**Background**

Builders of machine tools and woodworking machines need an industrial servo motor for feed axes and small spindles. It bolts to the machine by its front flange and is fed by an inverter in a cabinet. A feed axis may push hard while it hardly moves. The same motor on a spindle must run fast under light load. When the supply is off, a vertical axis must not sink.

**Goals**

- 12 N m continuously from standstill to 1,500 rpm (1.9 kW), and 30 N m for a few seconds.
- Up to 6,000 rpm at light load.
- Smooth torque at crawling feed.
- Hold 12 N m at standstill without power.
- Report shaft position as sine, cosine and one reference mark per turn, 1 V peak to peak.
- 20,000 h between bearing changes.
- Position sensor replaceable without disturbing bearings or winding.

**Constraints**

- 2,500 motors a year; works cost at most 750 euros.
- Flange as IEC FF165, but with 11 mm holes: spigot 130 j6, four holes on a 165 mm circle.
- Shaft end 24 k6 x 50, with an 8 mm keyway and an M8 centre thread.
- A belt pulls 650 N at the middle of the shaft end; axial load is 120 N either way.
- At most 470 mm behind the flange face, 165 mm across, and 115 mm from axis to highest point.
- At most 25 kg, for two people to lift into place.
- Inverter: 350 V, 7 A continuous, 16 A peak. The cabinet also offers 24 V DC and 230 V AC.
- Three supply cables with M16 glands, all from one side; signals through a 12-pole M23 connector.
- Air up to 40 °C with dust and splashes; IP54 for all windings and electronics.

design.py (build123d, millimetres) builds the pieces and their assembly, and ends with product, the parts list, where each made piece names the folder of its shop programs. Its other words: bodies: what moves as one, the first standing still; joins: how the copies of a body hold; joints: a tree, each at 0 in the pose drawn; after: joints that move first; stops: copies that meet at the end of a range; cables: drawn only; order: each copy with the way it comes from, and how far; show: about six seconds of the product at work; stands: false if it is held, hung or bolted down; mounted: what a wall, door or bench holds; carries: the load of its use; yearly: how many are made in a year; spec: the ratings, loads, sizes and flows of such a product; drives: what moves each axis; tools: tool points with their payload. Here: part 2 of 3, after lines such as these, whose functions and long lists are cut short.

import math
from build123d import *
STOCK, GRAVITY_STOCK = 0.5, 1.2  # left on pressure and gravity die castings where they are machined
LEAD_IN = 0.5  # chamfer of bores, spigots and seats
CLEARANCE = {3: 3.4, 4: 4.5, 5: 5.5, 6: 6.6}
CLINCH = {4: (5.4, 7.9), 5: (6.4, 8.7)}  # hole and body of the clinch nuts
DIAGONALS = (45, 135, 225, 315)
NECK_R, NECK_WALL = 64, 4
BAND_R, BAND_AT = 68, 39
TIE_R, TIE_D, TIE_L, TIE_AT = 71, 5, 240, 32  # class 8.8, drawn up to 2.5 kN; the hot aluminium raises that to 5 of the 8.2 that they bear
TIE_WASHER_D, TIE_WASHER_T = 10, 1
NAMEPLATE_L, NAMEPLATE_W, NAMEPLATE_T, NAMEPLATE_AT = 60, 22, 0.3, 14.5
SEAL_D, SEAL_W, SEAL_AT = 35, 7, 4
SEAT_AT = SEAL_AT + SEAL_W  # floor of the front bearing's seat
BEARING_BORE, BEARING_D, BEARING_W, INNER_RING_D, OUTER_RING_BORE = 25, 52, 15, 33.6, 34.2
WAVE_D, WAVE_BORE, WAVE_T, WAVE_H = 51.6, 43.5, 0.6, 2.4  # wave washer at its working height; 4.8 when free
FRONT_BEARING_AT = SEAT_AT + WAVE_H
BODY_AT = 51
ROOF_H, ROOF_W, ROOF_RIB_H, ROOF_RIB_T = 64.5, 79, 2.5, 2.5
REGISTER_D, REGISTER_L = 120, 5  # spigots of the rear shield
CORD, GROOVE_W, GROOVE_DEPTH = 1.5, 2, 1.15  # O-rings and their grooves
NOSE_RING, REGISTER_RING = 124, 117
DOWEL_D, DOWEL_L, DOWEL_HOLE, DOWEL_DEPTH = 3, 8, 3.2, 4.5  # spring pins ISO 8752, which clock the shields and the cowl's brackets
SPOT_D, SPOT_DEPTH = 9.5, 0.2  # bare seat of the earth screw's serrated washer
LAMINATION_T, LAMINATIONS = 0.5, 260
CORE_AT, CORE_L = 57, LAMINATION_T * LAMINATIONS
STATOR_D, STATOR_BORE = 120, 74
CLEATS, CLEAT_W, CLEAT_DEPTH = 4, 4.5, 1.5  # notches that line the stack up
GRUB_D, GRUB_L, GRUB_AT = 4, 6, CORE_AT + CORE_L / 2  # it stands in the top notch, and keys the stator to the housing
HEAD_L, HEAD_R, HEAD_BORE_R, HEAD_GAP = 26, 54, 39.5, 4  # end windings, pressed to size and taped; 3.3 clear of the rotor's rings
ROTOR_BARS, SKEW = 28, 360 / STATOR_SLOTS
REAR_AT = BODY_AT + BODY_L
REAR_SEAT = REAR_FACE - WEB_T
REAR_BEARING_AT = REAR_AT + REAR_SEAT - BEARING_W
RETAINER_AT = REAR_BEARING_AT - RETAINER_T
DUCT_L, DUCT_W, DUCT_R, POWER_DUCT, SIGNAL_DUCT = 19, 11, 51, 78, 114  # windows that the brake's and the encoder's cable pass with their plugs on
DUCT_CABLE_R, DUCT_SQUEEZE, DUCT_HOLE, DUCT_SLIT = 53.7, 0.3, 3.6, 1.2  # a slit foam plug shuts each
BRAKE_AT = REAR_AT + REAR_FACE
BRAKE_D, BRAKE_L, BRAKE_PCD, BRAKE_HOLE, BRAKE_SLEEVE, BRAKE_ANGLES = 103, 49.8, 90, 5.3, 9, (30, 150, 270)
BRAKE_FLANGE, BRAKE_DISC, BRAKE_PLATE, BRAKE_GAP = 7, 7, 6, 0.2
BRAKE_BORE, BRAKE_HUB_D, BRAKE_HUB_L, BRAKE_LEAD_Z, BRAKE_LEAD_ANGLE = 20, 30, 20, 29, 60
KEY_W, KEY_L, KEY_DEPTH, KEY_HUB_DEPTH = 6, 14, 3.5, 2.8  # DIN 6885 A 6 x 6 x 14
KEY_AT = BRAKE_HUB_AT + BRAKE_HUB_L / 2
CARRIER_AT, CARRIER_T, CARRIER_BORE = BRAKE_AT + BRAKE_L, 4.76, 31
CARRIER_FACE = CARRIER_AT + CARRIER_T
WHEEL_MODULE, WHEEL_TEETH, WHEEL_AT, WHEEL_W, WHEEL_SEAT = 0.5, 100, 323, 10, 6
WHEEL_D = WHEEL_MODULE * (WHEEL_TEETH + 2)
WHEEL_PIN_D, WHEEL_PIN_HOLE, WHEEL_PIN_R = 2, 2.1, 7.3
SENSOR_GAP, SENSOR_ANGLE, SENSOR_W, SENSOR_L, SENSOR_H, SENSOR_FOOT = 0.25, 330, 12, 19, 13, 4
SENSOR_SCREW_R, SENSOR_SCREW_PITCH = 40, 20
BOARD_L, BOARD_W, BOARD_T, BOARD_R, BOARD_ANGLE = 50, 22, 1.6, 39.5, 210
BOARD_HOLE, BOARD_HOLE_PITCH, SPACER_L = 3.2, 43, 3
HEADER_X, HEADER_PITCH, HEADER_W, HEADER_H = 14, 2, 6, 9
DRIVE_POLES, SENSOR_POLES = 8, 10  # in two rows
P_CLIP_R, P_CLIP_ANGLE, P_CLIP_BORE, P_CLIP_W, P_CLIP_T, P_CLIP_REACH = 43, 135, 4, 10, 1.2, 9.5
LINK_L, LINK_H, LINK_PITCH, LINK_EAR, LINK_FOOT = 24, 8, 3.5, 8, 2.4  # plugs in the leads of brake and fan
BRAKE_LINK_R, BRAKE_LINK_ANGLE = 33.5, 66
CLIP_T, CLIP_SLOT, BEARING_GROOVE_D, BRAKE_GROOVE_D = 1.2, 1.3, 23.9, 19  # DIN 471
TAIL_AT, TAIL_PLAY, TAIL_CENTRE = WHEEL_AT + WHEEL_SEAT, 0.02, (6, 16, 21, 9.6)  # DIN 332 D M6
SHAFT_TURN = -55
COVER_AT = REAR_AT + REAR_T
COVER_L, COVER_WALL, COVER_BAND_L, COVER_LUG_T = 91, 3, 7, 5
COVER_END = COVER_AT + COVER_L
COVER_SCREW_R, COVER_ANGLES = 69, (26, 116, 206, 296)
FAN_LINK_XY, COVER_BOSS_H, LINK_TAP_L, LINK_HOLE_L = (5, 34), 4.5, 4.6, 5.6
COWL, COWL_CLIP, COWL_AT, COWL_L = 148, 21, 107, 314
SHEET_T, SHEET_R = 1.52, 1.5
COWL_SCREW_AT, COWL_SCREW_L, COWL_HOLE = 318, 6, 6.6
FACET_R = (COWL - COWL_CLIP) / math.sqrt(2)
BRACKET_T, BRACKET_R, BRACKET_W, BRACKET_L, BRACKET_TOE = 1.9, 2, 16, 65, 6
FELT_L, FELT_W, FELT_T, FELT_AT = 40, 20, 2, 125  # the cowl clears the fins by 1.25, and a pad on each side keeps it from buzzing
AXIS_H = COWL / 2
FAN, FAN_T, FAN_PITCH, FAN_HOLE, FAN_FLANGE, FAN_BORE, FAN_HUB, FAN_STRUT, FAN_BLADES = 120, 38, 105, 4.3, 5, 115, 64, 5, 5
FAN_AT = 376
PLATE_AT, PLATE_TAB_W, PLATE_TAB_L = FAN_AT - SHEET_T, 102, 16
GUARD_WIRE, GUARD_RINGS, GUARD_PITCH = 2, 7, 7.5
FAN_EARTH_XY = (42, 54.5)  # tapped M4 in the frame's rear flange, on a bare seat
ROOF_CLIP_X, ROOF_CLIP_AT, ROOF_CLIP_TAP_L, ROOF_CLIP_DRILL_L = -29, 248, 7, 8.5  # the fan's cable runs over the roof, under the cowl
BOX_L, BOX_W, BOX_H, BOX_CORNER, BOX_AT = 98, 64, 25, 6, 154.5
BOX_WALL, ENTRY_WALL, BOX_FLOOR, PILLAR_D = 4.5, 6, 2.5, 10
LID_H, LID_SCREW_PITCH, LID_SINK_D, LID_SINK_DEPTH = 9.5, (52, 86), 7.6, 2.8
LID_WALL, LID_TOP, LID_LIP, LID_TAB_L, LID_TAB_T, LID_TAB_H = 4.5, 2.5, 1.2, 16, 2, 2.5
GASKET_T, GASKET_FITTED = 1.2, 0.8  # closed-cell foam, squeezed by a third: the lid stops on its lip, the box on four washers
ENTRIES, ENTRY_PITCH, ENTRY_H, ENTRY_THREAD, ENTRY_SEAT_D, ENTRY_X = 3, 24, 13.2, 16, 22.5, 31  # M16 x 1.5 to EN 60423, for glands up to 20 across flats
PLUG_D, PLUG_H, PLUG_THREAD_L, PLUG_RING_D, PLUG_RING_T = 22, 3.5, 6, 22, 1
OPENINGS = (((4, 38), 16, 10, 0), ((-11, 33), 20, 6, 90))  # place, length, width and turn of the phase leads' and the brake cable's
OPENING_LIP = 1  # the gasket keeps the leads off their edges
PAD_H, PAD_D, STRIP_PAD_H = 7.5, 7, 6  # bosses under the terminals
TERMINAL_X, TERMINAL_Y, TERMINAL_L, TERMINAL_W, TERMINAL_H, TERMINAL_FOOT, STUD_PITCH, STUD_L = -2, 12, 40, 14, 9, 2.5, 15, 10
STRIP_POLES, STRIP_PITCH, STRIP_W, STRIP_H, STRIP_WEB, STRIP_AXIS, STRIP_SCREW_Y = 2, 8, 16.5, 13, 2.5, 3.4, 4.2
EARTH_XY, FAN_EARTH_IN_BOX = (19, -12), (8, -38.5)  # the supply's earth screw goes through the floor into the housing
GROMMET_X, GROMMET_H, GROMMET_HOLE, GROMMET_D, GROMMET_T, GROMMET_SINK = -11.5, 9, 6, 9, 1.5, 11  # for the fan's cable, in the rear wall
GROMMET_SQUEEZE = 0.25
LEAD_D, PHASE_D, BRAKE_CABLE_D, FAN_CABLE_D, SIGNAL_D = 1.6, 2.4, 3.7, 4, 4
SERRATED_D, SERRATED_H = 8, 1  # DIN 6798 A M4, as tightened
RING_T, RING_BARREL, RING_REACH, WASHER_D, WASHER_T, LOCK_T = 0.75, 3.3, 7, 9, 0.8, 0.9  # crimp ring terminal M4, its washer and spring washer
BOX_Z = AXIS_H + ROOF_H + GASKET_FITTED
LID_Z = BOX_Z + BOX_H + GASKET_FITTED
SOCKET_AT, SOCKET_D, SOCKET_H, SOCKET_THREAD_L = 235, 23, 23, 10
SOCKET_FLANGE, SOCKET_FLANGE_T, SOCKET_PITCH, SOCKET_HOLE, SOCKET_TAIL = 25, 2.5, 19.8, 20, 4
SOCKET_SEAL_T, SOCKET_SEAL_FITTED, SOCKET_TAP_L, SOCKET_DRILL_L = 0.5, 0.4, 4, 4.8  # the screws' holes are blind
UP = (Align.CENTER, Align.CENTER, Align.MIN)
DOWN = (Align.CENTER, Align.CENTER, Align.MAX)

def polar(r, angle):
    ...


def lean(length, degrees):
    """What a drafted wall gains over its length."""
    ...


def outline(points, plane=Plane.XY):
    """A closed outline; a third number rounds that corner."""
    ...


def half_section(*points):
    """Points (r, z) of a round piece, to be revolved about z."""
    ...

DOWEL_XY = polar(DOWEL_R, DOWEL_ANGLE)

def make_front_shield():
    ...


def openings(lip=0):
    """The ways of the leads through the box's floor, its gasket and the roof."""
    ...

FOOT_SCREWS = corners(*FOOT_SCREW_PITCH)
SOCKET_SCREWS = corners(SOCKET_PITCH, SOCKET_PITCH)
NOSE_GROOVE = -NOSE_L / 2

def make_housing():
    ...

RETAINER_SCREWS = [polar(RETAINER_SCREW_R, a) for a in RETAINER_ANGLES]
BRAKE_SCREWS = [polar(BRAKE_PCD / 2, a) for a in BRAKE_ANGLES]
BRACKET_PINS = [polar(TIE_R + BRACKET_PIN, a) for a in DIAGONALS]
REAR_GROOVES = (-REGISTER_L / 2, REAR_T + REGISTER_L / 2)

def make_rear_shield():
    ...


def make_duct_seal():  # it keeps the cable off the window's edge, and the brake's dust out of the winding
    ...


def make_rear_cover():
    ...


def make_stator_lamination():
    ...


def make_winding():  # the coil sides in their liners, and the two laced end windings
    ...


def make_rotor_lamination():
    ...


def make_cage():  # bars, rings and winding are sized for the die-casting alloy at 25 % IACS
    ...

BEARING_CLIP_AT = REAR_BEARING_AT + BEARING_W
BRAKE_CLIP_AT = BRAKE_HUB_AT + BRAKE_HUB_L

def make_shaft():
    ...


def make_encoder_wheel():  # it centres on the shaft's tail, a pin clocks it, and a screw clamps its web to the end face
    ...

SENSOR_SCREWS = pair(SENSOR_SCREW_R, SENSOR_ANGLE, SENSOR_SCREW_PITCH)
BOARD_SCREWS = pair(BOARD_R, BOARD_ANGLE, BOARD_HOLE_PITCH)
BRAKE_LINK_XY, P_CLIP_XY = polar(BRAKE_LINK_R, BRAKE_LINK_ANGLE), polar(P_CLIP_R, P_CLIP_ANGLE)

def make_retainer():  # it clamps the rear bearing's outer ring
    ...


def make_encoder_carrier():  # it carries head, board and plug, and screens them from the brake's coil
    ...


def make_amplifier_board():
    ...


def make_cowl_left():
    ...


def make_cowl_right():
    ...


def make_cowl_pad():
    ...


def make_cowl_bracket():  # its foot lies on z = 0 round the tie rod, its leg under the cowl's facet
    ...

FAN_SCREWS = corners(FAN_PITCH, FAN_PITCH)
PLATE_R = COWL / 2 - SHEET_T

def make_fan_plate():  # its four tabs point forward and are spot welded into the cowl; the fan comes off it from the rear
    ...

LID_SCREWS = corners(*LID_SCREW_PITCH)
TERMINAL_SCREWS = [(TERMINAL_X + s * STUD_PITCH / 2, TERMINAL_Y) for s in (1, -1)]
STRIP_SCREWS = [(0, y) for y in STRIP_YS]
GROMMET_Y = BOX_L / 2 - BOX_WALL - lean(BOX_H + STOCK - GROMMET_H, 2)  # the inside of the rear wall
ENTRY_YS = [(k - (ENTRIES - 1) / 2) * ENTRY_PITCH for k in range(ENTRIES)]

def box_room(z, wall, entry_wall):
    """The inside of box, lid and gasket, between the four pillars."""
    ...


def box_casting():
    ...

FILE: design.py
def make_terminal_box():
    with BuildPart() as box:
        add(box_casting())
        Box(2 * BOX_W, 2 * BOX_L, BOX_H, align=UP, mode=Mode.INTERSECT)
        with BuildSketch():
            add(openings())
            for d, places in ((CLEARANCE[4], [*FOOT_SCREWS, EARTH_XY]), (4, [*LID_SCREWS, FAN_EARTH_IN_BOX]), (3, TERMINAL_SCREWS), (2.5, STRIP_SCREWS)):
                with Locations(*places):
                    Circle(d / 2)
        extrude(amount=BOX_H, mode=Mode.SUBTRACT)
        with Locations((*EARTH_XY, PAD_H), (*FAN_EARTH_IN_BOX, PAD_H)):  # the earth seats are faced, and stay bare
            Cylinder(SPOT_D / 2, 2 * STOCK, align=UP, mode=Mode.SUBTRACT)
        with Locations(Location((GROMMET_X, GROMMET_Y + GROMMET_T, GROMMET_H), (-90, 0, 0))):
            Cylinder(GROMMET_SINK / 2, BOX_WALL, align=UP, mode=Mode.SUBTRACT)
            Cylinder(GROMMET_HOLE / 2, 2 * GROMMET_T, align=DOWN, mode=Mode.SUBTRACT)
        with Locations(*[Location((ENTRY_X, y, ENTRY_H), (0, 90, 0)) for y in ENTRY_YS]):
            Cylinder(ENTRY_SEAT_D / 2, BOX_WALL, align=UP, mode=Mode.SUBTRACT)
            Cylinder(ENTRY_THREAD / 2, ENTRY_WALL + 1.5, align=DOWN, mode=Mode.SUBTRACT)
    return box.part


LID_TAB_Y = BOX_L / 2 - BOX_WALL - 0.3


def box_outline(inset):
    with BuildSketch() as shape:
        RectangleRounded(BOX_W - 2 * inset, BOX_L - 2 * inset, BOX_CORNER - inset)
    return shape.sketch


def make_lid():
    with BuildPart() as lid:
        extrude(box_outline(0), amount=LID_H, taper=1.5)
        fillet(lid.faces().sort_by(Axis.Z)[-1].edges(), 0.6)
        extrude(box_outline(0), amount=-GASKET_FITTED, taper=6)  # the lip round the gasket
        extrude(box_outline(LID_LIP), amount=-GASKET_FITTED, taper=-6, mode=Mode.SUBTRACT)
        wall = LID_WALL + lean(LID_H - LID_TOP, 3.6)
        extrude(box_room(LID_H - LID_TOP, wall, wall), amount=LID_TOP - LID_H, taper=-3.6, mode=Mode.SUBTRACT)
        for s in (1, -1):  # two tabs find the box's mouth
            with BuildSketch():
                with Locations((0, s * (LID_TAB_Y - LID_TAB_T / 2))):
                    RectangleRounded(LID_TAB_L, LID_TAB_T, 0.8)
            extrude(amount=-LID_TAB_H, taper=6)
            with BuildSketch(Plane.XY.offset(LID_H - LID_TOP)):
                with Locations((0, s * (LID_TAB_Y - 0.5))):
                    RectangleRounded(LID_TAB_L + 2, 2 * LID_TAB_T + 0.6, 1.2)
            extrude(amount=LID_TOP - LID_H, taper=3.6)
        fillet(lid.faces().filter_by(Plane.XY).sort_by(Axis.Z)[-2].edges(), 0.8)
        with BuildSketch(Plane.XY.offset(LID_H)):
            with Locations(*LID_SCREWS):
                Circle(LID_SINK_D / 2)
        extrude(amount=-LID_SINK_DEPTH, taper=4, mode=Mode.SUBTRACT)
        with BuildSketch():
            with Locations(*LID_SCREWS):
                Circle(CLEARANCE[4] / 2 + 0.4)
        extrude(amount=LID_H - LID_SINK_DEPTH, taper=3.6, mode=Mode.SUBTRACT)
    return lid.part


def lid_gasket_sheet():
    with BuildSketch() as sheet:
        add(box_outline(LID_LIP + 0.1))
        add(box_room(0, BOX_WALL, BOX_WALL), mode=Mode.SUBTRACT)
        with Locations(*LID_SCREWS):
            Circle(4.3 / 2, mode=Mode.SUBTRACT)
    return sheet.sketch


def make_lid_gasket():
    with BuildPart() as gasket:
        extrude(lid_gasket_sheet(), amount=GASKET_T)
    return gasket.part


def foot_gasket_sheet():
    with BuildSketch() as sheet:
        add(box_outline(0.5))
        add(openings(OPENING_LIP), mode=Mode.SUBTRACT)
        with Locations(*FOOT_SCREWS, EARTH_XY):
            Circle(WASHER_D / 2 + 0.1, mode=Mode.SUBTRACT)
    return sheet.sketch


def make_foot_gasket():
    with BuildPart() as gasket:
        extrude(foot_gasket_sheet(), amount=GASKET_T)
    return gasket.part


# ---------------------------------------------------------------- bought parts

CAP_HEAD = {2.5: (4.5, 2), 3: (5.5, 2.5), 4: (7, 3), 5: (8.5, 4), 6: (10, 5)}  # ISO 4762: head and key
PAN_HEAD = {2.5: (5, 2.1), 3: (5.6, 2.4), 4: (8, 3.1)}  # ISO 7045: head and its height
NUT = {4: (7, 3.2), 5: (8, 4.7)}  # ISO 4032: flats and height


def shank(d, length):
    return half_section((0, 0), (d / 2, 0), (d / 2, 0.12 * d - length), (0.38 * d, -length), (0, -length))


def make_cap_screw(d, length):
    head, key = CAP_HEAD[d]
    with BuildPart() as screw:
        Cylinder(head / 2, d, align=UP)
        chamfer(screw.edges().sort_by(Axis.Z)[-1], 0.1 * d)
        revolve(shank(d, length), Axis.Z)
        with BuildSketch(Plane.XY.offset(d)):
            RegularPolygon(key / 2, 6, major_radius=False)
        extrude(amount=-0.55 * d, mode=Mode.SUBTRACT)
    return screw.part


def make_pan_screw(d, length):
    head, high = PAN_HEAD[d]
    with BuildPart() as screw:
        Cylinder(head / 2, high, align=UP)
        fillet(screw.edges().sort_by(Axis.Z)[-1], 0.55 * high)
        revolve(shank(d, length), Axis.Z)
        with Locations((0, 0, high)), PolarLocations(0, 2, angular_range=180):
            Box(0.55 * head, 0.12 * head, 0.6 * high, align=DOWN, mode=Mode.SUBTRACT)
    return screw.part


def make_slotted_screw(d, length, head, high, edge):
    with BuildPart() as screw:
        Cylinder(head / 2, high, align=UP)
        fillet(screw.edges().sort_by(Axis.Z)[-1], edge)
        revolve(shank(d, length), Axis.Z)
        with Locations((0, 0, high)):
            Box(2 * head, 1.2, 0.45 * high, align=DOWN, mode=Mode.SUBTRACT)
    return screw.part


def make_grub_screw():
    with BuildPart() as screw:
        revolve(shank(GRUB_D, GRUB_L), Axis.Z)
        with BuildSketch():
            RegularPolygon(GRUB_D / 4, 6, major_radius=False)
        extrude(amount=-0.4 * GRUB_L, mode=Mode.SUBTRACT)
    return screw.part


def make_nut(d):
    flats, high = NUT[d]
    r, bevel = flats / 2, 0.1 * d
    with BuildPart() as nut:
        with BuildSketch():
            RegularPolygon(r, 6, major_radius=False)
        extrude(amount=high)
        revolve(half_section((d / 2, 0), (r - 0.1, 0), (1.2 * r, bevel), (1.2 * r, high - bevel), (r - 0.1, high), (d / 2, high)), Axis.Z, mode=Mode.INTERSECT)
    return nut.part


def make_ring(bore, outside, high):
    """Washers, spacers and bearing rings."""
    with BuildPart() as ring:
        Cylinder(outside / 2, high, align=UP)
        Hole(bore / 2)
    return ring.part


def make_bearing_ring(bore, outside):
    with BuildPart() as ring:
        add(make_ring(bore, outside, BEARING_W))
        seat = BEARING_BORE if bore == BEARING_BORE else BEARING_D
        chamfer([e for e in ring.edges().filter_by(GeomType.CIRCLE) if abs(2 * e.radius - seat) < 0.01], 0.5)
    return ring.part


def make_tie_rod():
    with BuildPart() as rod:
        Cylinder(TIE_D / 2, TIE_L, align=DOWN)
        chamfer(rod.edges().filter_by(GeomType.CIRCLE), 0.6)
    return rod.part


def make_clinch_nut(d):
    hole, body = CLINCH[d]
    with BuildPart() as nut:
        Cylinder(body / 2, 2, align=UP)
        Cylinder(hole / 2, 0.9, align=DOWN)
        Hole(d / 2)
    return nut.part


def make_spring_washer():  # DIN 127 B M4, pressed flat
    with BuildPart() as washer:
        add(make_ring(4.6, 7.6, LOCK_T))
        with Locations(Location((3, 0, LOCK_T / 2), (30, 0, 0))):
            Box(3, 0.3, 4 * LOCK_T, mode=Mode.SUBTRACT)
    return washer.part


def make_serrated_washer():
    with BuildPart() as washer:
        add(make_ring(4.3, SERRATED_D, SERRATED_H))
        with PolarLocations(SERRATED_D / 2, 11):
            Box(2, 0.3, 4 * SERRATED_H, rotation=(40, 0, 0), mode=Mode.SUBTRACT)
    return washer.part


def make_spring_pin(d):  # as it sits in its hole
    with BuildPart() as pin:
        add(make_ring(0.6 * d, d, DOWEL_L))
        chamfer([e for e in pin.edges().filter_by(GeomType.CIRCLE) if e.radius > 0.4 * d], 0.1 * d)
        Box(d, 0.12 * d, DOWEL_L, align=(Align.MIN, Align.CENTER, Align.MIN), mode=Mode.SUBTRACT)
    return pin.part


def make_nameplate():  # blank; it lies on top of the neck
    with BuildPart() as plate:
        with BuildSketch():
            with BuildLine():
                sweep_angle = math.degrees(NAMEPLATE_L / NECK_R)
                inner, outer = [CenterArc((0, 0), r, 90 - sweep_angle / 2, sweep_angle) for r in (NECK_R, NECK_R + NAMEPLATE_T)]
                Line(inner @ 0, outer @ 0)
                Line(inner @ 1, outer @ 1)
            make_face()
        extrude(amount=NAMEPLATE_W)
    return plate.part


def make_o_ring(bore):
    with BuildPart() as ring:
        Torus((bore + CORD) / 2, CORD / 2)
    return ring.part


def make_shaft_seal():
    r, h, w = BEARING_BORE / 2, (SEAL_D - BEARING_BORE) / 2, SEAL_W
    case = [(0.93, 0), (1, 0.1), (1, 0.9), (0.93, 1), (0.76, 1), (0.72, 0.95), (0.72, 0.28)]
    lip = [(0.3, 0.28), (0.25, 0.42), (0.3, 0.56), (0.42, 0.62), (0.42, 0.8), (0.3, 0.95), (0.23, 0.95), (0, 0.72), (0.2, 0.28), (0.05, 0)]
    with BuildPart() as seal:
        revolve(half_section(*[(r + a * h, b * w) for a, b in case + lip]), Axis.Z)
    return seal.part


def make_wave_washer():
    wave = (WAVE_H - WAVE_T) / 2
    rims = [Edge.make_spline([(*polar(d / 2, a), wave + polar(wave, 3 * a)[0]) for a in range(0, 360, 10)], periodic=True) for d in (WAVE_BORE, WAVE_D)]
    with BuildPart() as washer:
        extrude(Face.make_surface_from_curves(*rims), amount=WAVE_T, dir=(0, 0, 1))
    return washer.part


def make_circlip(groove, lug, width, gap):
    inner, across = groove / 2, gap / 2 + 2
    with BuildPart() as ring:
        with BuildSketch() as flat:
            with Locations((0, 0.2 * width)):
                Circle(inner + 0.8 * width)
            with Locations((-across, -0.6 * inner), (across, -0.6 * inner)):
                Rectangle(4, inner + lug, align=(Align.CENTER, Align.MAX))
            Circle(inner + lug, mode=Mode.INTERSECT)
            Circle(inner, mode=Mode.SUBTRACT)
            Rectangle(gap, inner + 2 * lug, align=(Align.CENTER, Align.MAX), mode=Mode.SUBTRACT)
            fillet(flat.vertices(), 0.15 * width)
            down = math.sqrt((inner + lug - 2) ** 2 - across**2)
            with Locations((-across, -down), (across, -down)):
                Circle(1, mode=Mode.SUBTRACT)  # for the pliers
        extrude(amount=CLIP_T)
    return ring.part


def make_key():
    with BuildPart() as key:
        with BuildSketch():
            SlotOverall(KEY_L, KEY_W)
        extrude(amount=KEY_W)
        chamfer(key.faces().sort_by(Axis.Z)[0].edges() + key.faces().sort_by(Axis.Z)[-1].edges(), 0.3)
    return key.part


def make_brake_body():
    pole = BRAKE_FLANGE + BRAKE_DISC + BRAKE_PLATE + BRAKE_GAP
    with BuildPart() as body:
        with Locations((0, 0, pole)):
            Cylinder(BRAKE_D / 2, BRAKE_L - pole, align=UP)
        chamfer(body.edges().group_by(Axis.Z)[-1], 1)
        with Locations((0, 0, BRAKE_L)):
            Cylinder(BRAKE_PCD * 0.36, 1.6, mode=Mode.SUBTRACT)
        Cylinder(BRAKE_D / 2, BRAKE_FLANGE, align=UP)
        chamfer(body.edges().group_by(Axis.Z)[0], LEAD_IN)
        with Locations(*BRAKE_SCREWS):
            Cylinder(BRAKE_SLEEVE / 2, pole + 1, align=UP)
            Cylinder(BRAKE_HOLE / 2, BRAKE_L, align=UP, mode=Mode.SUBTRACT)
        Cylinder(BRAKE_HUB_D / 2 + 0.5, BRAKE_L, align=UP, mode=Mode.SUBTRACT)
        with Locations(Rot(0, 0, BRAKE_LEAD_ANGLE) * Pos(BRAKE_D / 2, 0, BRAKE_LEAD_Z)):
            Box(6, 4.2, 5, mode=Mode.SUBTRACT)  # where the leads come out
    return body.part


def make_brake_armature():
    with BuildPart() as plate:
        with BuildSketch(Plane.XY.offset(BRAKE_FLANGE + BRAKE_DISC)):
            Circle(BRAKE_D / 2 - 0.5)
            Circle(BRAKE_HUB_D / 2 + 0.5, mode=Mode.SUBTRACT)
            with Locations(*BRAKE_SCREWS):
                Circle(BRAKE_SLEEVE / 2 + 0.2, mode=Mode.SUBTRACT)  # it slides on the sleeves
        extrude(amount=BRAKE_PLATE)
    return plate.part


def make_brake_disc():
    with BuildPart() as disc:
        with Locations((0, 0, BRAKE_FLANGE)):
            Cylinder((BRAKE_PCD - BRAKE_SLEEVE) / 2 - 1, BRAKE_DISC, align=UP)
            Cylinder(BRAKE_HUB_D / 2, BRAKE_HUB_L, align=UP)
            Cylinder(BRAKE_BORE / 2, BRAKE_HUB_L, align=UP, mode=Mode.SUBTRACT)
            Box(KEY_W, BRAKE_BORE / 2 + KEY_HUB_DEPTH, BRAKE_HUB_L, align=(Align.CENTER, Align.MIN, Align.MIN), mode=Mode.SUBTRACT)
    return disc.part


SENSOR_R = WHEEL_D / 2 + SENSOR_GAP


def make_sensor_head():  # it stands on z = 0 and looks toward -x; the slots set its gap
    with BuildPart() as head:
        with BuildSketch():
            with Locations((SENSOR_SCREW_R - SENSOR_R, 0)):
                RectangleRounded(10, SENSOR_SCREW_PITCH + 8, 2)
                with GridLocations(1, SENSOR_SCREW_PITCH, 1, 2):
                    SlotOverall(4.4, 3.2, mode=Mode.SUBTRACT)
        extrude(amount=SENSOR_FOOT)
        extrude(outline([(0, -3), (3, -SENSOR_W / 2), (SENSOR_L, -SENSOR_W / 2, 1), (SENSOR_L, SENSOR_W / 2, 1), (3, SENSOR_W / 2), (0, 3)]), amount=SENSOR_H)
    return head.part


THERMISTOR_T, THERMISTOR_R = 3, 45


def make_thermistor():
    with BuildPart() as bead:
        Box(12, 4, THERMISTOR_T, align=UP)
        fillet(bead.edges().filter_by(Axis.Z), 1.5)
    return bead.part


def make_header(poles):  # keyed header with its plug latched in; the two rows run along y
    length = (poles / 2 + 2) * HEADER_PITCH
    with BuildPart() as header:
        Box(HEADER_W, length, 0.6 * HEADER_H, align=UP)
        Box(HEADER_W - 1.5, length - 2, HEADER_H, align=UP)
        with Locations((HEADER_W / 2, 0, 2)):
            Box(1, length - 6, HEADER_H, align=UP, mode=Mode.SUBTRACT)  # the key
    return header.part


def make_grommet():  # the wall lies from z = 0 to its thickness
    t, hole, rim, bore = GROMMET_T, GROMMET_HOLE / 2 + GROMMET_SQUEEZE, GROMMET_D / 2, FAN_CABLE_D / 2
    with BuildPart() as grommet:
        revolve(half_section((bore, -t), (rim, -t, 0.7), (rim, 0), (hole, 0), (hole, t), (rim, t), (rim, 2 * t, 0.7), (bore, 2 * t)), Axis.Z)
    return grommet.part


def link_offset(poles):
    """From the screw to the middle of the row."""
    return (LINK_EAR + poles * LINK_PITCH + 2) / 2


def make_link(poles):  # socket with its plug latched in; the screw stands on z, the leads run along x
    width = poles * LINK_PITCH + 2
    with BuildPart() as link:
        with BuildSketch():
            Circle(LINK_EAR / 2)
            Rectangle(LINK_EAR, LINK_EAR / 2 + 1, align=(Align.CENTER, Align.MIN))
            Circle(CLEARANCE[3] / 2, mode=Mode.SUBTRACT)
        extrude(amount=LINK_FOOT)
        with Locations((-LINK_L / 6, link_offset(poles), LINK_H / 2)):
            Box(2 * LINK_L / 3, width, LINK_H)
        with Locations((0, link_offset(poles), LINK_H / 2)):
            Box(LINK_L, width - 1.6, LINK_H - 1.6)
        with Locations((LINK_L / 5, link_offset(poles), LINK_H)):
            Box(LINK_L / 2, LINK_PITCH, 1.2, align=UP)  # the latch
    return link.part


P_CLIP_AXIS = P_CLIP_BORE / 2 + P_CLIP_T


def make_p_clip():  # the screw stands on z, the cable runs along y
    with BuildPart() as clip:
        with BuildSketch():
            Circle(P_CLIP_W / 2)
            Rectangle(P_CLIP_REACH, P_CLIP_W, align=(Align.MIN, Align.CENTER))
            Circle(4.4 / 2, mode=Mode.SUBTRACT)
        extrude(amount=2 * P_CLIP_T)
        with Locations(Location((P_CLIP_REACH, 0, P_CLIP_AXIS + 0.01), (90, 0, 0))):
            Cylinder(P_CLIP_AXIS, P_CLIP_W)
            Cylinder(P_CLIP_BORE / 2, P_CLIP_W, mode=Mode.SUBTRACT)
    return clip.part


def make_fan_frame():
    with BuildPart() as frame:
        with BuildSketch(Plane.XY, Plane.XY.offset(FAN_T - FAN_FLANGE)):
            RectangleRounded(FAN, FAN, 6.3)
        extrude(amount=FAN_FLANGE)
        Cylinder(FAN / 2 - 0.2, FAN_T, align=UP)
        Cylinder(FAN_BORE / 2, FAN_T, align=UP, mode=Mode.SUBTRACT)
        Cylinder(FAN_HUB / 2, FAN_STRUT, align=UP)  # the motor's base
        with PolarLocations((FAN_BORE + FAN_HUB) / 4, 3, 90):
            Box((FAN_BORE - FAN_HUB) / 2 + 2, 4.8, FAN_STRUT, align=UP)
        with Locations(*FAN_SCREWS):
            Cylinder(FAN_HOLE / 2, FAN_T, align=UP, mode=Mode.SUBTRACT)
        with Locations((*FAN_EARTH_XY, FAN_T)):
            Cylinder(4 / 2, FAN_FLANGE, align=DOWN, mode=Mode.SUBTRACT)
        with Locations((0, FAN_HUB / 2 - 1, 0)):
            Box(3.6, FAN, 3.4, align=(Align.CENTER, Align.MIN, Align.MIN), mode=Mode.SUBTRACT)  # the earth lead's channel
    return frame.part


def make_fan_rotor():
    low, high, tip = FAN_STRUT + 0.4, FAN_T - 0.5, FAN_BORE / 2 - 1.5
    with BuildPart() as blade:
        for r, angle in ((FAN_HUB / 2 - 0.6, 48), (tip + 2, 28)):
            c, s = polar(1, angle)
            half = 0.47 * (high - low - 0.8) / s
            with BuildSketch(Plane((r, 0, (low + high) / 2), (0, c, s), (1, 0, 0))):
                with BuildLine():
                    ThreePointArc((-half, 0), (0, half * 0.14 + 1.3), (half, 0))
                    ThreePointArc((half, 0), (0, half * 0.14), (-half, 0))
                make_face()
        loft()
        with Locations((0, 0, low)):
            Cylinder(tip, high - low, align=UP, mode=Mode.INTERSECT)
    with BuildPart() as rotor:
        with Locations((0, 0, low)):
            Cylinder(FAN_HUB / 2, high - low, align=UP)
        fillet(rotor.edges().group_by(Axis.Z)[-1], 2.5)
        with PolarLocations(0, FAN_BLADES):
            add(blade.part)
    return rotor.part


def make_fan_guard():
    r, reach = GUARD_WIRE / 2, FAN_PITCH / math.sqrt(2)
    with BuildPart() as guard:
        with Locations(*FAN_SCREWS):
            add(make_ring(CLEARANCE[4], CLEARANCE[4] + 2 * GUARD_WIRE, GUARD_WIRE))
        for angle in DIAGONALS:
            with Locations(Plane((*polar(GUARD_PITCH - 3, angle), r), z_dir=(*polar(1, angle), 0))):
                Cylinder(r - 0.05, reach - GUARD_PITCH, align=UP)
        with Locations((0, 0, 2.6 * r)):
            for k in range(1, GUARD_RINGS + 1):
                Torus(k * GUARD_PITCH, r - 0.1)
    return guard.part


def make_blanking_plug():
    r, shaft = PLUG_D / 2, ENTRY_THREAD / 2
    with BuildPart() as plug:
        with BuildSketch(Plane.XZ):
            with BuildLine():
                Polyline((r, PLUG_H / 2), (r, 0), (shaft, 0), (shaft, 1 - PLUG_THREAD_L), (shaft - 1, -PLUG_THREAD_L), (shaft - 3, -PLUG_THREAD_L), (shaft - 3, -1), (0, -1), (0, PLUG_H))
                TangentArc((0, PLUG_H), (r, PLUG_H / 2), tangent=(1, 0))
            make_face()
        revolve(axis=Axis.Z)
        with BuildSketch(Plane.XY.offset(PLUG_H)):
            SlotOverall(14, 2)
        extrude(amount=-2.5, mode=Mode.SUBTRACT)
    return plug.part


SOCKET_BORE, SOCKET_INSERT_H = 17, 10

def make_socket_shell():
    r, tail, thread = SOCKET_D / 2, SOCKET_HOLE / 2 - 0.05, SOCKET_H - SOCKET_THREAD_L
    with BuildPart() as shell:
        with BuildSketch():
            RectangleRounded(SOCKET_FLANGE, SOCKET_FLANGE, 2.6)
            Circle(tail, mode=Mode.SUBTRACT)
            with Locations(*SOCKET_SCREWS):
                Circle(2.7 / 2, mode=Mode.SUBTRACT)
        extrude(amount=SOCKET_FLANGE_T)
        revolve(half_section((SOCKET_BORE / 2, -SOCKET_TAIL), (tail - 0.5, -SOCKET_TAIL), (tail, 0.5 - SOCKET_TAIL), (tail, 0), (r - 0.5, 0), (r - 0.5, thread - 0.5), (r, thread), (r, SOCKET_H - 0.6), (r - 0.6, SOCKET_H),
                             (r - 1.6, SOCKET_H), (r - 1.6, SOCKET_INSERT_H), (SOCKET_BORE / 2, SOCKET_INSERT_H)), Axis.Z)
    return shell.part


def make_socket_seal():
    with BuildPart() as seal:
        with BuildSketch():
            RectangleRounded(SOCKET_FLANGE, SOCKET_FLANGE, 2.6)
            Circle(SOCKET_HOLE / 2, mode=Mode.SUBTRACT)
            with Locations(*SOCKET_SCREWS):
                Circle(2.7 / 2, mode=Mode.SUBTRACT)
        extrude(amount=SOCKET_SEAL_T)
    return seal.part


def make_socket_insert():
    with BuildPart() as insert:
        revolve(half_section((0, -SOCKET_TAIL), (SOCKET_BORE / 2, -SOCKET_TAIL), (SOCKET_BORE / 2, SOCKET_H - 2), (SOCKET_BORE / 2 - 1, SOCKET_H - 2), (SOCKET_BORE / 2 - 1, SOCKET_INSERT_H), (0, SOCKET_INSERT_H)), Axis.Z)
        with Locations((0, 0, SOCKET_INSERT_H)):
            for r, count in ((5.5, 9), (2, 3)):
                with PolarLocations(r, count, 90):
                    Cylinder(0.5, 7, align=UP)
            with Locations((0, -SOCKET_BORE / 2 + 1, 0)):
                Box(1.6, 1.6, SOCKET_H - 2 - SOCKET_INSERT_H, align=UP)  # the key
    return insert.part


STUD_XS = [TERMINAL_X + k * STUD_PITCH for k in (-1, 0, 1)]
STUD_SEAT = TERMINAL_H + 1


def make_terminal_board():
    with BuildPart() as board:
        with BuildSketch():
            RectangleRounded(TERMINAL_L, TERMINAL_W, 3)
        extrude(amount=TERMINAL_H)
        with Locations((0, 0, TERMINAL_H)):
            with GridLocations(STUD_PITCH, 1, 2, 1):
                CounterBoreHole(CLEARANCE[3] / 2, 3.1, TERMINAL_H - TERMINAL_FOOT)
            with GridLocations(STUD_PITCH, 1, len(STUD_XS), 1):
                Cylinder(2, 5, align=DOWN, mode=Mode.SUBTRACT)
    return board.part


def make_terminal_stud():
    with BuildPart() as stud:
        revolve(half_section((0, -6), (2, -6), (2, -1), (4, -1), (4, 0), (2, 0), (2, STUD_L - 0.5), (1.5, STUD_L), (0, STUD_L)), Axis.Z)
    return stud.part


def make_ring_terminal():
    with BuildPart() as terminal:
        with BuildSketch():
            Circle(4)
            Rectangle(RING_REACH - 0.2, 0.85 * RING_BARREL, align=(Align.MIN, Align.CENTER))
            Circle(4.3 / 2, mode=Mode.SUBTRACT)
        extrude(amount=RING_T)
        with BuildSketch(Plane.YZ.offset(RING_REACH - 0.8)):
            with Locations((0, RING_BARREL / 2)):
                Circle(RING_BARREL / 2)
                Circle(RING_BARREL / 2 - RING_T, mode=Mode.SUBTRACT)
        extrude(amount=4.8)
    return terminal.part


def make_ring_sleeve():
    with BuildPart() as sleeve:
        with BuildSketch(Plane.YZ.offset(RING_REACH)):
            with Locations((0, RING_BARREL / 2)):
                Circle(4.3 / 2)
                Circle(RING_BARREL / 2 + 0.03, mode=Mode.SUBTRACT)
        extrude(amount=10)
    return sleeve.part


STRIP_XS = [(k - (STRIP_POLES - 1) / 2) * STRIP_PITCH for k in range(STRIP_POLES)]
STRIP_CLAMPS = [(x, s * STRIP_SCREW_Y) for x in STRIP_XS for s in (1, -1)]
STRIP_TUBE, STRIP_BORE = 4.4, 2.8
STRIP_TIP = STRIP_AXIS + STRIP_BORE / 2


def make_strip_housing():
    with BuildPart() as housing:
        Box(STRIP_POLES * STRIP_PITCH - 3, 5.1, STRIP_WEB, align=UP)
        with GridLocations(STRIP_PITCH, 1, STRIP_POLES, 1):
            Box(STRIP_PITCH - 1, STRIP_W, STRIP_AXIS + 3, align=UP)
        with Locations(*STRIP_CLAMPS):
            Cylinder(3.05, STRIP_H, align=UP)
        with GridLocations(STRIP_PITCH, 1, STRIP_POLES - 1, 1):
            Cylinder(2.7 / 2, STRIP_H, align=UP, mode=Mode.SUBTRACT)
        with Locations(*[Location((x, 0, STRIP_AXIS), (90, 0, 0)) for x in STRIP_XS]):
            Cylinder(STRIP_TUBE / 2 + 0.03, STRIP_W, mode=Mode.SUBTRACT)
        with Locations(*[(x, y, STRIP_AXIS) for x, y in STRIP_CLAMPS]):
            Cylinder(1.75, STRIP_H, align=UP, mode=Mode.SUBTRACT)
            with Locations((0, 0, 2.2)):
                Cylinder(2.25, STRIP_H, align=UP, mode=Mode.SUBTRACT)
    return housing.part


def make_strip_tubes():
    with BuildPart() as tubes:
        with Locations(*[Location((x, 0, STRIP_AXIS), (90, 0, 0)) for x in STRIP_XS]):
            Cylinder(STRIP_TUBE / 2, STRIP_W - 4)
            Cylinder(STRIP_BORE / 2, STRIP_W, mode=Mode.SUBTRACT)
        with Locations(*[(x, y, STRIP_AXIS) for x, y in STRIP_CLAMPS]):
            Cylinder(2.5 / 2 + 0.03, STRIP_H, align=UP, mode=Mode.SUBTRACT)
    return tubes.part


def make_strip_clamps():
    with BuildPart() as screws:
        with Locations(*[(x, y, STRIP_H - 1.5) for x, y in STRIP_CLAMPS]):
            Cylinder(2.5 / 2, STRIP_H - 1.5 - STRIP_TIP, align=DOWN)
            Cylinder(2, 1.75, align=DOWN)
            Box(5, 0.8, 1.8, mode=Mode.SUBTRACT)
    return screws.part


# ---------------------------------------------------------------- places


def station(at, turn=0):
    """On the axis, at behind the flange face."""
    return Plane((0, at, AXIS_H), x_dir=(-1, 0, 0), z_dir=(0, 1, 0)).location * Rot(0, 0, turn)


def ahead(at, xy=(0, 0), turn=0):
    """The same, off the axis and facing the shaft end."""
    return station(at) * Pos(*xy) * Rot(0, 0, turn) * Rot(180, 0, 0)


def in_box(x, y, z, turn=0):
    return Location((x, BOX_AT + y, BOX_Z + z), (0, 0, turn))


def on_facet(angle, r):
    return station(COWL_SCREW_AT, angle) * Location((r, 0, 0), (0, 90, 0))


ON_ROOF = Pos(0, SOCKET_AT, AXIS_H + ROOF_H + SOCKET_SEAL_FITTED)
ON_CARRIER, ON_COVER = station(CARRIER_FACE), station(COVER_END)
ON_BOARD = ON_CARRIER * Pos(*polar(BOARD_R, BOARD_ANGLE), SPACER_L) * Rot(0, 0, BOARD_ANGLE - 90)
ON_SENSOR = ON_CARRIER * Rot(0, 0, SENSOR_ANGLE) * Pos(SENSOR_R, 0)
ON_P_CLIP = ON_CARRIER * Pos(*P_CLIP_XY) * Rot(0, 0, P_CLIP_ANGLE)
ON_BRAKE_LINK = ON_CARRIER * Pos(*BRAKE_LINK_XY) * Rot(0, 0, BRAKE_LINK_ANGLE - 90)
ON_FAN_LINK = ON_COVER * Pos(*FAN_LINK_XY) * Rot(0, 0, -90)
ON_ROOF_CLIP = Pos(ROOF_CLIP_X, ROOF_CLIP_AT, AXIS_H + ROOF_H)
ON_GROMMET = in_box(GROMMET_X, GROMMET_Y, GROMMET_H) * Rot(-90, 0, 0)
ON_STRIPS = [in_box(x, y, STRIP_PAD_H, 90) for x, y in STRIP_SCREWS]
GUARD_AT = FAN_AT + FAN_T
STUD_Z = PAD_H + STUD_SEAT
RING_TURNS = (52, 80, 102)  # the phase leads close in on their opening
ON_FAN_EARTH = station(GUARD_AT) * Pos(*FAN_EARTH_XY)
RING_PLACES = [*[in_box(x, TERMINAL_Y, STUD_Z, turn) for x, turn in zip(STUD_XS, RING_TURNS)], in_box(*FAN_EARTH_IN_BOX, PAD_H, 180), ON_FAN_EARTH * Pos(0, 0, SERRATED_H) * Rot(0, 0, 180)]
WASHER_PLACES = [*[place * Pos(0, 0, RING_T) for place in RING_PLACES], in_box(*EARTH_XY, PAD_H), ON_P_CLIP * Pos(0, 0, 2 * P_CLIP_T)]
OVER_WASHERS = Pos(0, 0, WASHER_T + LOCK_T)
HEAD_END = CORE_AT + CORE_L + HEAD_GAP + HEAD_L
PLUG_TURNS = (50, 50, 5)
LID_SCREW_TURNS = (70, 35, 110, 0)

if __name__ == "__main__":
    stator_lamination, rotor_lamination = make_stator_lamination(), make_rotor_lamination()
    inner_ring, outer_ring = make_bearing_ring(BEARING_BORE, INNER_RING_D), make_bearing_ring(OUTER_RING_BORE, BEARING_D)
    register_ring, tie_rod, tie_nut, bracket = make_o_ring(REGISTER_RING), make_tie_rod(), make_nut(TIE_D), make_cowl_bracket()
    screw_m4x10, brake_screw, fan_screw = make_cap_screw(4, 10), make_cap_screw(5, 65), make_cap_screw(4, 45)
    encoder_screw, link_screw, socket_screw = make_cap_screw(3, 8), make_cap_screw(3, 6), make_cap_screw(2.5, 6)
    board_screw, strip_screw, cowl_nut, fan_nut = make_pan_screw(3, 8), make_pan_screw(2.5, 12), make_clinch_nut(5), make_clinch_nut(4)
    nut_m4, washer, spring_washer = make_nut(4), make_ring(4.3, WASHER_D, WASHER_T), make_spring_washer()
    cowl_screw, lid_screw = make_slotted_screw(5, COWL_SCREW_L, 9.5, 3, 2.5), make_slotted_screw(4, 16, 7, 2.6, 0.3)
    spacer, plug, plug_ring = make_ring(3.2, 6, SPACER_L), make_blanking_plug(), make_ring(ENTRY_THREAD + 0.2, PLUG_RING_D, PLUG_RING_T)
    stud, ring_terminal, ring_sleeve = make_terminal_stud(), make_ring_terminal(), make_ring_sleeve()
    dowel, tie_washer, serrated_washer = make_spring_pin(DOWEL_D), make_ring(5.3, TIE_WASHER_D, TIE_WASHER_T), make_serrated_washer()
    duct_seal, cowl_pad, p_clip, pan_screw_m4x8 = make_duct_seal(), make_cowl_pad(), make_p_clip(), make_pan_screw(4, 8)
    strip, strip_tubes, strip_clamps = make_strip_housing(), make_strip_tubes(), make_strip_clamps()
    assembly = Compound(children=[
        station(BODY_AT) * make_housing(),  # Housing-1
        station(0) * make_front_shield(),  # Front shield-1
        station(NAMEPLATE_AT) * make_nameplate(),  # Rating plate-1
        station(REAR_AT) * make_rear_shield(),  # Rear shield-1
        *[station(at) * Pos(*DOWEL_XY) * dowel for at in (BODY_AT + DOWEL_DEPTH - DOWEL_L, REAR_AT - DOWEL_DEPTH)],  # Dowel
        *[station(REAR_AT) * Pos(*xy) * dowel for xy in BRACKET_PINS],  # Dowel
        station(COVER_AT) * make_rear_cover(),  # Rear cover-1
        *[station(CORE_AT + k * LAMINATION_T) * stator_lamination for k in range(LAMINATIONS)],  # Stator lamination
        Pos(0, GRUB_AT, AXIS_H + STATOR_D / 2 - CLEAT_DEPTH + GRUB_L) * make_grub_screw(),  # Stator grub screw-1
        station(CORE_AT) * make_winding(),  # Winding-1
        station(HEAD_END) * Pos(0, THERMISTOR_R) * make_thermistor(),  # Thermistor-1
        station(0, SHAFT_TURN) * make_shaft(),  # Shaft-1
        *[station(CORE_AT + k * LAMINATION_T, SKEW * (k + 0.5) / LAMINATIONS) * rotor_lamination for k in range(LAMINATIONS)],  # Rotor lamination
        station(CORE_AT) * make_cage(),  # Cage-1
        *[station(at) * inner_ring for at in (FRONT_BEARING_AT, REAR_BEARING_AT)],  # Bearing inner ring
        *[station(at) * outer_ring for at in (FRONT_BEARING_AT, REAR_BEARING_AT)],  # Bearing outer ring
        station(SEAT_AT) * make_wave_washer(),  # Wave washer-1
        station(SEAL_AT) * make_shaft_seal(),  # Shaft seal-1
        station(BODY_AT + NOSE_GROOVE) * make_o_ring(NOSE_RING),  # Front O-ring-1
        *[station(REAR_AT + z) * register_ring for z in REAR_GROOVES],  # Rear O-ring
        *[ahead(TIE_AT, polar(TIE_R, a)) * tie_rod for a in DIAGONALS],  # Tie rod
        *[ahead(BAND_AT, polar(TIE_R, a)) * tie_washer for a in DIAGONALS],  # Tie washer
        *[ahead(BAND_AT - TIE_WASHER_T, polar(TIE_R, a), a + 30) * tie_nut for a in DIAGONALS],  # Tie nut
        *[station(COVER_AT + BRACKET_T, a) * Pos(TIE_R, 0) * Rot(0, 0, 30) * tie_nut for a in DIAGONALS],  # Tie nut
        station(RETAINER_AT) * make_retainer(),  # Bearing retainer-1
        *[ahead(RETAINER_AT, xy) * screw_m4x10 for xy in RETAINER_SCREWS],  # Retainer screw
        *[station(REAR_AT + REAR_SEAT, a - 90) * Pos(0, DUCT_R) * duct_seal for a in (POWER_DUCT, SIGNAL_DUCT)],  # Duct seal
        station(BEARING_CLIP_AT) * make_circlip(BEARING_GROOVE_D, 4.4, 3, 4.2),  # Bearing circlip-1
        station(KEY_AT, SHAFT_TURN) * Plane((0, BRAKE_BORE / 2 - KEY_DEPTH, 0), x_dir=(0, 0, 1), z_dir=(0, 1, 0)).location * make_key(),  # Brake key-1
        station(BRAKE_AT) * make_brake_body(),  # Brake body-1
        station(BRAKE_AT) * make_brake_armature(),  # Brake armature-1
        station(BRAKE_AT, SHAFT_TURN) * make_brake_disc(),  # Brake disc-1
        station(BRAKE_CLIP_AT) * make_circlip(BRAKE_GROOVE_D, 4, 2.6, 3.6),  # Brake circlip-1
        station(CARRIER_AT) * make_encoder_carrier(),  # Encoder carrier-1
        *[ON_CARRIER * Pos(*xy) * brake_screw for xy in BRAKE_SCREWS],  # Brake screw
        station(TAIL_AT - DOWEL_DEPTH, SHAFT_TURN) * Pos(0, WHEEL_PIN_R) * make_spring_pin(WHEEL_PIN_D),  # Wheel pin-1
        station(WHEEL_AT, SHAFT_TURN) * make_encoder_wheel(),  # Encoder wheel-1
        station(WHEEL_AT + WHEEL_W) * make_cap_screw(TAIL_CENTRE[0], 16),  # Wheel screw-1
        ON_SENSOR * make_sensor_head(),  # Sensor head-1
        *[ON_CARRIER * Pos(*xy, SENSOR_FOOT) * encoder_screw for xy in SENSOR_SCREWS],  # Encoder screw
        *[ON_CARRIER * Pos(*xy, SPACER_L + BOARD_T) * encoder_screw for xy in BOARD_SCREWS],  # Encoder screw
        *[ON_CARRIER * Pos(*xy) * spacer for xy in BOARD_SCREWS],  # Board spacer
        ON_BOARD * make_amplifier_board(),  # Amplifier board-1
        ON_BOARD * Pos(HEADER_X, 0, BOARD_T) * make_header(DRIVE_POLES),  # Drive connector-1
        ON_BOARD * Pos(-HEADER_X, 0, BOARD_T) * make_header(SENSOR_POLES),  # Sensor connector-1
        *[place * p_clip for place in (ON_P_CLIP, ON_ROOF_CLIP)],  # Cable clip
        WASHER_PLACES[6] * washer,  # Clip washer-1
        WASHER_PLACES[6] * OVER_WASHERS * make_cap_screw(4, 8),  # Clip screw-1
        ON_ROOF_CLIP * Pos(0, 0, 2 * P_CLIP_T) * pan_screw_m4x8,  # Roof clip screw-1
        ON_BRAKE_LINK * make_link(2),  # Brake plug-1
        ON_FAN_LINK * make_link(3),  # Fan plug-1
        *[place * Pos(0, 0, LINK_FOOT) * link_screw for place in (ON_BRAKE_LINK, ON_FAN_LINK)],  # Plug screw
        *[station(COVER_AT + COVER_LUG_T) * Pos(*polar(COVER_SCREW_R, a)) * screw_m4x10 for a in COVER_ANGLES],  # Cover screw
        *[station(COVER_AT, a) * Pos(TIE_R, 0) * bracket for a in DIAGONALS],  # Cowl bracket
        *[on_facet(a, FACET_R - SHEET_T - BRACKET_T) * Rot(180, 0, 0) * cowl_nut for a in DIAGONALS],  # Clinch nut
        station(COWL_AT) * make_cowl_left(),  # Cowl left-1
        station(COWL_AT) * make_cowl_right(),  # Cowl right-1
        *[station(FELT_AT, a) * Plane((PLATE_R, 0, 0), x_dir=(0, 1, 0), z_dir=(-1, 0, 0)).location * cowl_pad for a in (0, 180)],  # Cowl pad
        *[on_facet(a, FACET_R) * cowl_screw for a in DIAGONALS],  # Cowl screw
        station(PLATE_AT) * make_fan_plate(),  # Fan plate-1
        station(FAN_AT) * make_fan_frame(),  # Fan frame-1
        station(FAN_AT) * make_fan_rotor(),  # Fan rotor-1
        station(GUARD_AT) * make_fan_guard(),  # Fan guard-1
        *[station(GUARD_AT + GUARD_WIRE) * Pos(*xy) * fan_screw for xy in FAN_SCREWS],  # Fan screw
        *[ahead(PLATE_AT, xy) * fan_nut for xy in FAN_SCREWS],  # Fan nut
        ON_ROOF * Pos(0, 0, -(SOCKET_SEAL_T + SOCKET_SEAL_FITTED) / 2) * make_socket_seal(),  # Socket gasket-1
        ON_ROOF * make_socket_shell(),  # Signal socket shell-1
        ON_ROOF * make_socket_insert(),  # Signal socket insert-1
        *[ON_ROOF * Pos(x, y, SOCKET_FLANGE_T) * socket_screw for x, y in SOCKET_SCREWS],  # Socket screw
        in_box(0, 0, -(GASKET_T + GASKET_FITTED) / 2) * make_foot_gasket(),  # Foot gasket-1
        *[in_box(x, y, -WASHER_T) * washer for x, y in FOOT_SCREWS],  # Foot washer
        *[place * serrated_washer for place in (in_box(*EARTH_XY, -SERRATED_H), ON_FAN_EARTH)],  # Serrated washer
        in_box(0, 0, 0) * make_terminal_box(),  # Terminal box-1
        ON_GROMMET * make_grommet(),  # Grommet-1
        *[in_box(x, y, BOX_FLOOR) * screw_m4x10 for x, y in FOOT_SCREWS],  # Box screw
        in_box(TERMINAL_X, TERMINAL_Y, PAD_H) * make_terminal_board(),  # Terminal board-1
        *[in_box(x, TERMINAL_Y, STUD_Z) * stud for x in STUD_XS],  # Terminal stud
        *[in_box(x, y, PAD_H + TERMINAL_FOOT) * board_screw for x, y in TERMINAL_SCREWS],  # Terminal board screw
        *[place * ring_terminal for place in RING_PLACES],  # Ring terminal
        *[place * ring_sleeve for place in RING_PLACES],  # Ring terminal sleeve
        *[place * washer for place in WASHER_PLACES[:6]],  # Terminal washer
        *[place * Pos(0, 0, WASHER_T) * spring_washer for place in WASHER_PLACES],  # Spring washer
        *[place * OVER_WASHERS * nut_m4 for place in WASHER_PLACES[:3]],  # Terminal nut
        *[place * OVER_WASHERS * pan_screw_m4x8 for place in WASHER_PLACES[3:5]],  # Fan earth screw
        WASHER_PLACES[5] * OVER_WASHERS * make_cap_screw(4, 16),  # Earth screw-1
        *[place * strip for place in ON_STRIPS],  # Terminal strip
        *[place * strip_tubes for place in ON_STRIPS],  # Terminal strip tubes
        *[place * strip_clamps for place in ON_STRIPS],  # Terminal strip clamps
        *[place * Pos(0, 0, STRIP_AXIS + 3) * strip_screw for place in ON_STRIPS],  # Strip screw
        in_box(0, 0, BOX_H - (GASKET_T - GASKET_FITTED) / 2) * make_lid_gasket(),  # Lid gasket-1
        Pos(0, BOX_AT, LID_Z) * make_lid(),  # Lid-1
        *[Location((x, BOX_AT + y, LID_Z + LID_H - LID_SINK_DEPTH), (0, 0, a)) * lid_screw for (x, y), a in zip(LID_SCREWS, LID_SCREW_TURNS)],  # Lid screw
        *[in_box(ENTRY_X, y, ENTRY_H) * Rot(0, 90, 0) * plug_ring for y in ENTRY_YS],  # Plug sealing ring
        *[in_box(ENTRY_X + PLUG_RING_T, y, ENTRY_H) * Rot(0, 90, 0) * Rot(0, 0, a) * plug for y, a in zip(ENTRY_YS, PLUG_TURNS)],  # Blanking plug
    ])


# ---------------------------------------------------------------- leads

FRONT, REAR, ABOVE, BELOW, ENTRY_SIDE, PLAIN_SIDE = [0, -1, 0], [0, 1, 0], [0, 0, 1], [0, 0, -1], [1, 0, 0], [-1, 0, 0]
FLOOR_H = BOX_Z - AXIS_H
CRIMP, BEND = RING_REACH + 4, 12.5  # where a lead leaves its ring terminal, and the least radius of the sheathed cables
(PHASE_X, PHASE_Y), (BRAKE_X, BRAKE_Y) = [place for place, *_ in OPENINGS]
BRAKE_LANE, FAN_LANE = -16, -24.5  # under the terminal board, and past its end
UNDER_BOARD_Z, ON_WINDING_H = BOX_FLOOR + BRAKE_CABLE_D / 2 + 0.3, math.sqrt((HEAD_R + BRAKE_CABLE_D / 2 + 0.3) ** 2 - BRAKE_X**2)
PAST_BRAKE_R = BRAKE_D / 2 + 2.7
FAN_CORES = ((0.85, -0.5), (-0.85, -0.5), (0, 1))  # in their sheath
BRAKE_SPLIT_Y, BRAKE_SPLIT_ANGLE, FAN_SPLIT_Y, FAN_SPLIT_AT, FAN_ENTRY_H = 7, 98, -10, FAN_AT - 6, 29  # where the sheaths end
PLUG_TOP = BOARD_T + HEADER_H


def lead(d, finish, *stops):
    """Each stop is (x, station, height over the axis, direction)."""
    return {"d": d, "finish": finish, "through": [["frame", [x, at, AXIS_H + h], way] for x, at, h, way in stops]}


def stop_on(place, point, way):
    """A stop that is given in a piece's coordinates."""
    here, there = (place * Pos(*point)).position, (place * Pos(*point) * Pos(*way)).position
    return here.X, here.Y, here.Z - AXIS_H, [round(v, 3) for v in there - here]


def stop_round(r, angle, at, way):
    """A stop about the axis; way is (outward, round, rearward)."""
    return stop_on(station(at, angle), (r, 0, 0), way)


def stop_in_box(x, y, z, way):
    return x, BOX_AT + y, FLOOR_H + z, way


def from_ring(place, reach=CRIMP, way=1):
    return stop_on(place, (reach, 0, RING_BARREL / 2), (way, 0, 0))


def from_strip(strip, pole):
    """Out of the clamp on the side away from the entries."""
    return [stop_on(ON_STRIPS[strip], (STRIP_XS[pole], y, STRIP_AXIS), (0, 1, 0)) for y in (STRIP_SCREW_Y, STRIP_W / 2)]


def at_link(place, poles, pole, end, way):
    """end and way are 1 or -1, along the plug."""
    return stop_on(place, (end * LINK_L / 2, link_offset(poles) + (pole - (poles - 1) / 2) * LINK_PITCH, LINK_H / 2), (way, 0, 0))


def into_header(end):
    """end is 1 for the drive's connector, -1 for the sensor's."""
    return [stop_on(ON_BOARD, (end * (HEADER_X + BEND), 0, PLUG_TOP + BEND), (-end, 0, 0)), stop_on(ON_BOARD, (end * HEADER_X, 0, PLUG_TOP), (0, 0, -1))]


def phase_lead(k, finish):
    x = PHASE_X + (k - 1) * (PHASE_D + 1.6)
    return lead(PHASE_D, finish, from_ring(RING_PLACES[k]), from_ring(RING_PLACES[k], RING_REACH + 10), stop_in_box(x, PHASE_Y, PAD_H, BELOW), (x, BOX_AT + PHASE_Y, math.sqrt((HEAD_R - 0.5) ** 2 - x * x), BELOW))


def brake_cable():
    """Sheathed, from under the terminal board to the encoder's carrier. It is laced to the end winding before the stator goes in."""
    return lead(BRAKE_CABLE_D, "black plastic", stop_in_box(BRAKE_LANE, BRAKE_SPLIT_Y, UNDER_BOARD_Z, REAR), stop_in_box(BRAKE_LANE, TERMINAL_Y, UNDER_BOARD_Z, REAR),
                stop_in_box(BRAKE_X - 2.5, BRAKE_Y - 11.5, UNDER_BOARD_Z, [0.3, 1, 0]), stop_in_box(BRAKE_X, BRAKE_Y, -2.7, [0, 0.4, -1]), (BRAKE_X, BOX_AT + BRAKE_Y + 11.5, ON_WINDING_H, REAR), (BRAKE_X, HEAD_END, ON_WINDING_H, REAR),
                *[stop_round(DUCT_CABLE_R, POWER_DUCT, at, (0, 0, 1)) for at in (REAR_AT - REGISTER_L, BRAKE_AT + 3)],
                stop_round(PAST_BRAKE_R, (POWER_DUCT + BRAKE_SPLIT_ANGLE) / 2, BRAKE_AT + BRAKE_L / 2, (0, 0.6, 1)), stop_round(PAST_BRAKE_R, BRAKE_SPLIT_ANGLE, CARRIER_AT, (0, 0, 1)))


def brake_leads(pole, finish):
    """A core from the strip into the sheath, from the sheath to the plug, and the coil's lead from the plug."""
    side = (pole - 0.5) * (LEAD_D + 0.1)
    return [lead(LEAD_D, finish, *from_strip(0, pole), stop_in_box(BRAKE_LANE + side, BRAKE_SPLIT_Y, UNDER_BOARD_Z, REAR)),
            lead(LEAD_D, finish, stop_on(station(CARRIER_AT, BRAKE_SPLIT_ANGLE), (PAST_BRAKE_R, -side, 0), (0, 0, 1)),
                 stop_on(station(CARRIER_FACE + LINK_H / 2 - 0.5, BRAKE_SPLIT_ANGLE - 5), (BRAKE_D / 2 - 3, -side, 0), (-1, -0.7, 0.2)), at_link(ON_BRAKE_LINK, 2, pole, -1, 1)),
            lead(LEAD_D, finish, at_link(ON_BRAKE_LINK, 2, pole, 1, 1), stop_on(ON_BRAKE_LINK, (LINK_L / 2 + 6 - side, link_offset(2) + 6, LINK_H / 2 - 1), (0.1, 1, -0.5)),
                 stop_round(PAST_BRAKE_R + 1 + side, BRAKE_LINK_ANGLE - 17 + 1.3 * side, CARRIER_FACE - 5, (0, 0.4, -1)),
                 *[stop_on(station(BRAKE_AT + BRAKE_LEAD_Z, BRAKE_LEAD_ANGLE), (PAST_BRAKE_R - down, side, 5.5 - down), way) for down, way in ((0, (0, 0, -1)), (5.5, (-1, 0, 0)))])]


def fan_cables():
    """Sheathed: from the box over the roof to the plug on the cover, and from there to the fan, with slack to lift it out."""
    plug_in, plug_out = at_link(ON_FAN_LINK, 3, 1, -1, 1), at_link(ON_FAN_LINK, 3, 1, 1, 1)
    x, at = plug_in[:2]
    return [lead(FAN_CABLE_D, "black plastic", *[stop_in_box(FAN_LANE, y, GROMMET_H, REAR) for y in (FAN_SPLIT_Y, TERMINAL_Y + 6)],
                 *[stop_on(ON_GROMMET, (0, 0, z), (0, 0, 1)) for z in (-GROMMET_T, 2 * GROMMET_T)], (GROMMET_X - 4, SOCKET_AT - SOCKET_FLANGE / 2 - 2, ROOF_H + 3.5, [-0.25, 1, -0.15]),
                 *[stop_on(ON_ROOF_CLIP, (P_CLIP_REACH, s * P_CLIP_W / 2, P_CLIP_AXIS), (0, 1, 0)) for s in (-1, 1)], (x, at - BEND, ROOF_H - 2, REAR), (x, at, ROOF_H - 2 - BEND, BELOW), plug_in),
            lead(FAN_CABLE_D, "black plastic", plug_out, (x, at, 0, BELOW), (5, at, -20, ENTRY_SIDE), (30, at, 6, ABOVE), (BEND, FAN_SPLIT_AT - BEND, FAN_ENTRY_H, PLAIN_SIDE), (0, FAN_SPLIT_AT, FAN_ENTRY_H, REAR))]


def fan_leads(core, finish, start, end):
    """A core from its terminal into the sheath, and from the sheath to the fan."""
    x, h = FAN_CORES[core]
    return [lead(LEAD_D, finish, *start, stop_in_box(FAN_LANE + x, FAN_SPLIT_Y, GROMMET_H + h, REAR)), lead(LEAD_D, finish, (x, FAN_SPLIT_AT, FAN_ENTRY_H + h, REAR), *end)]
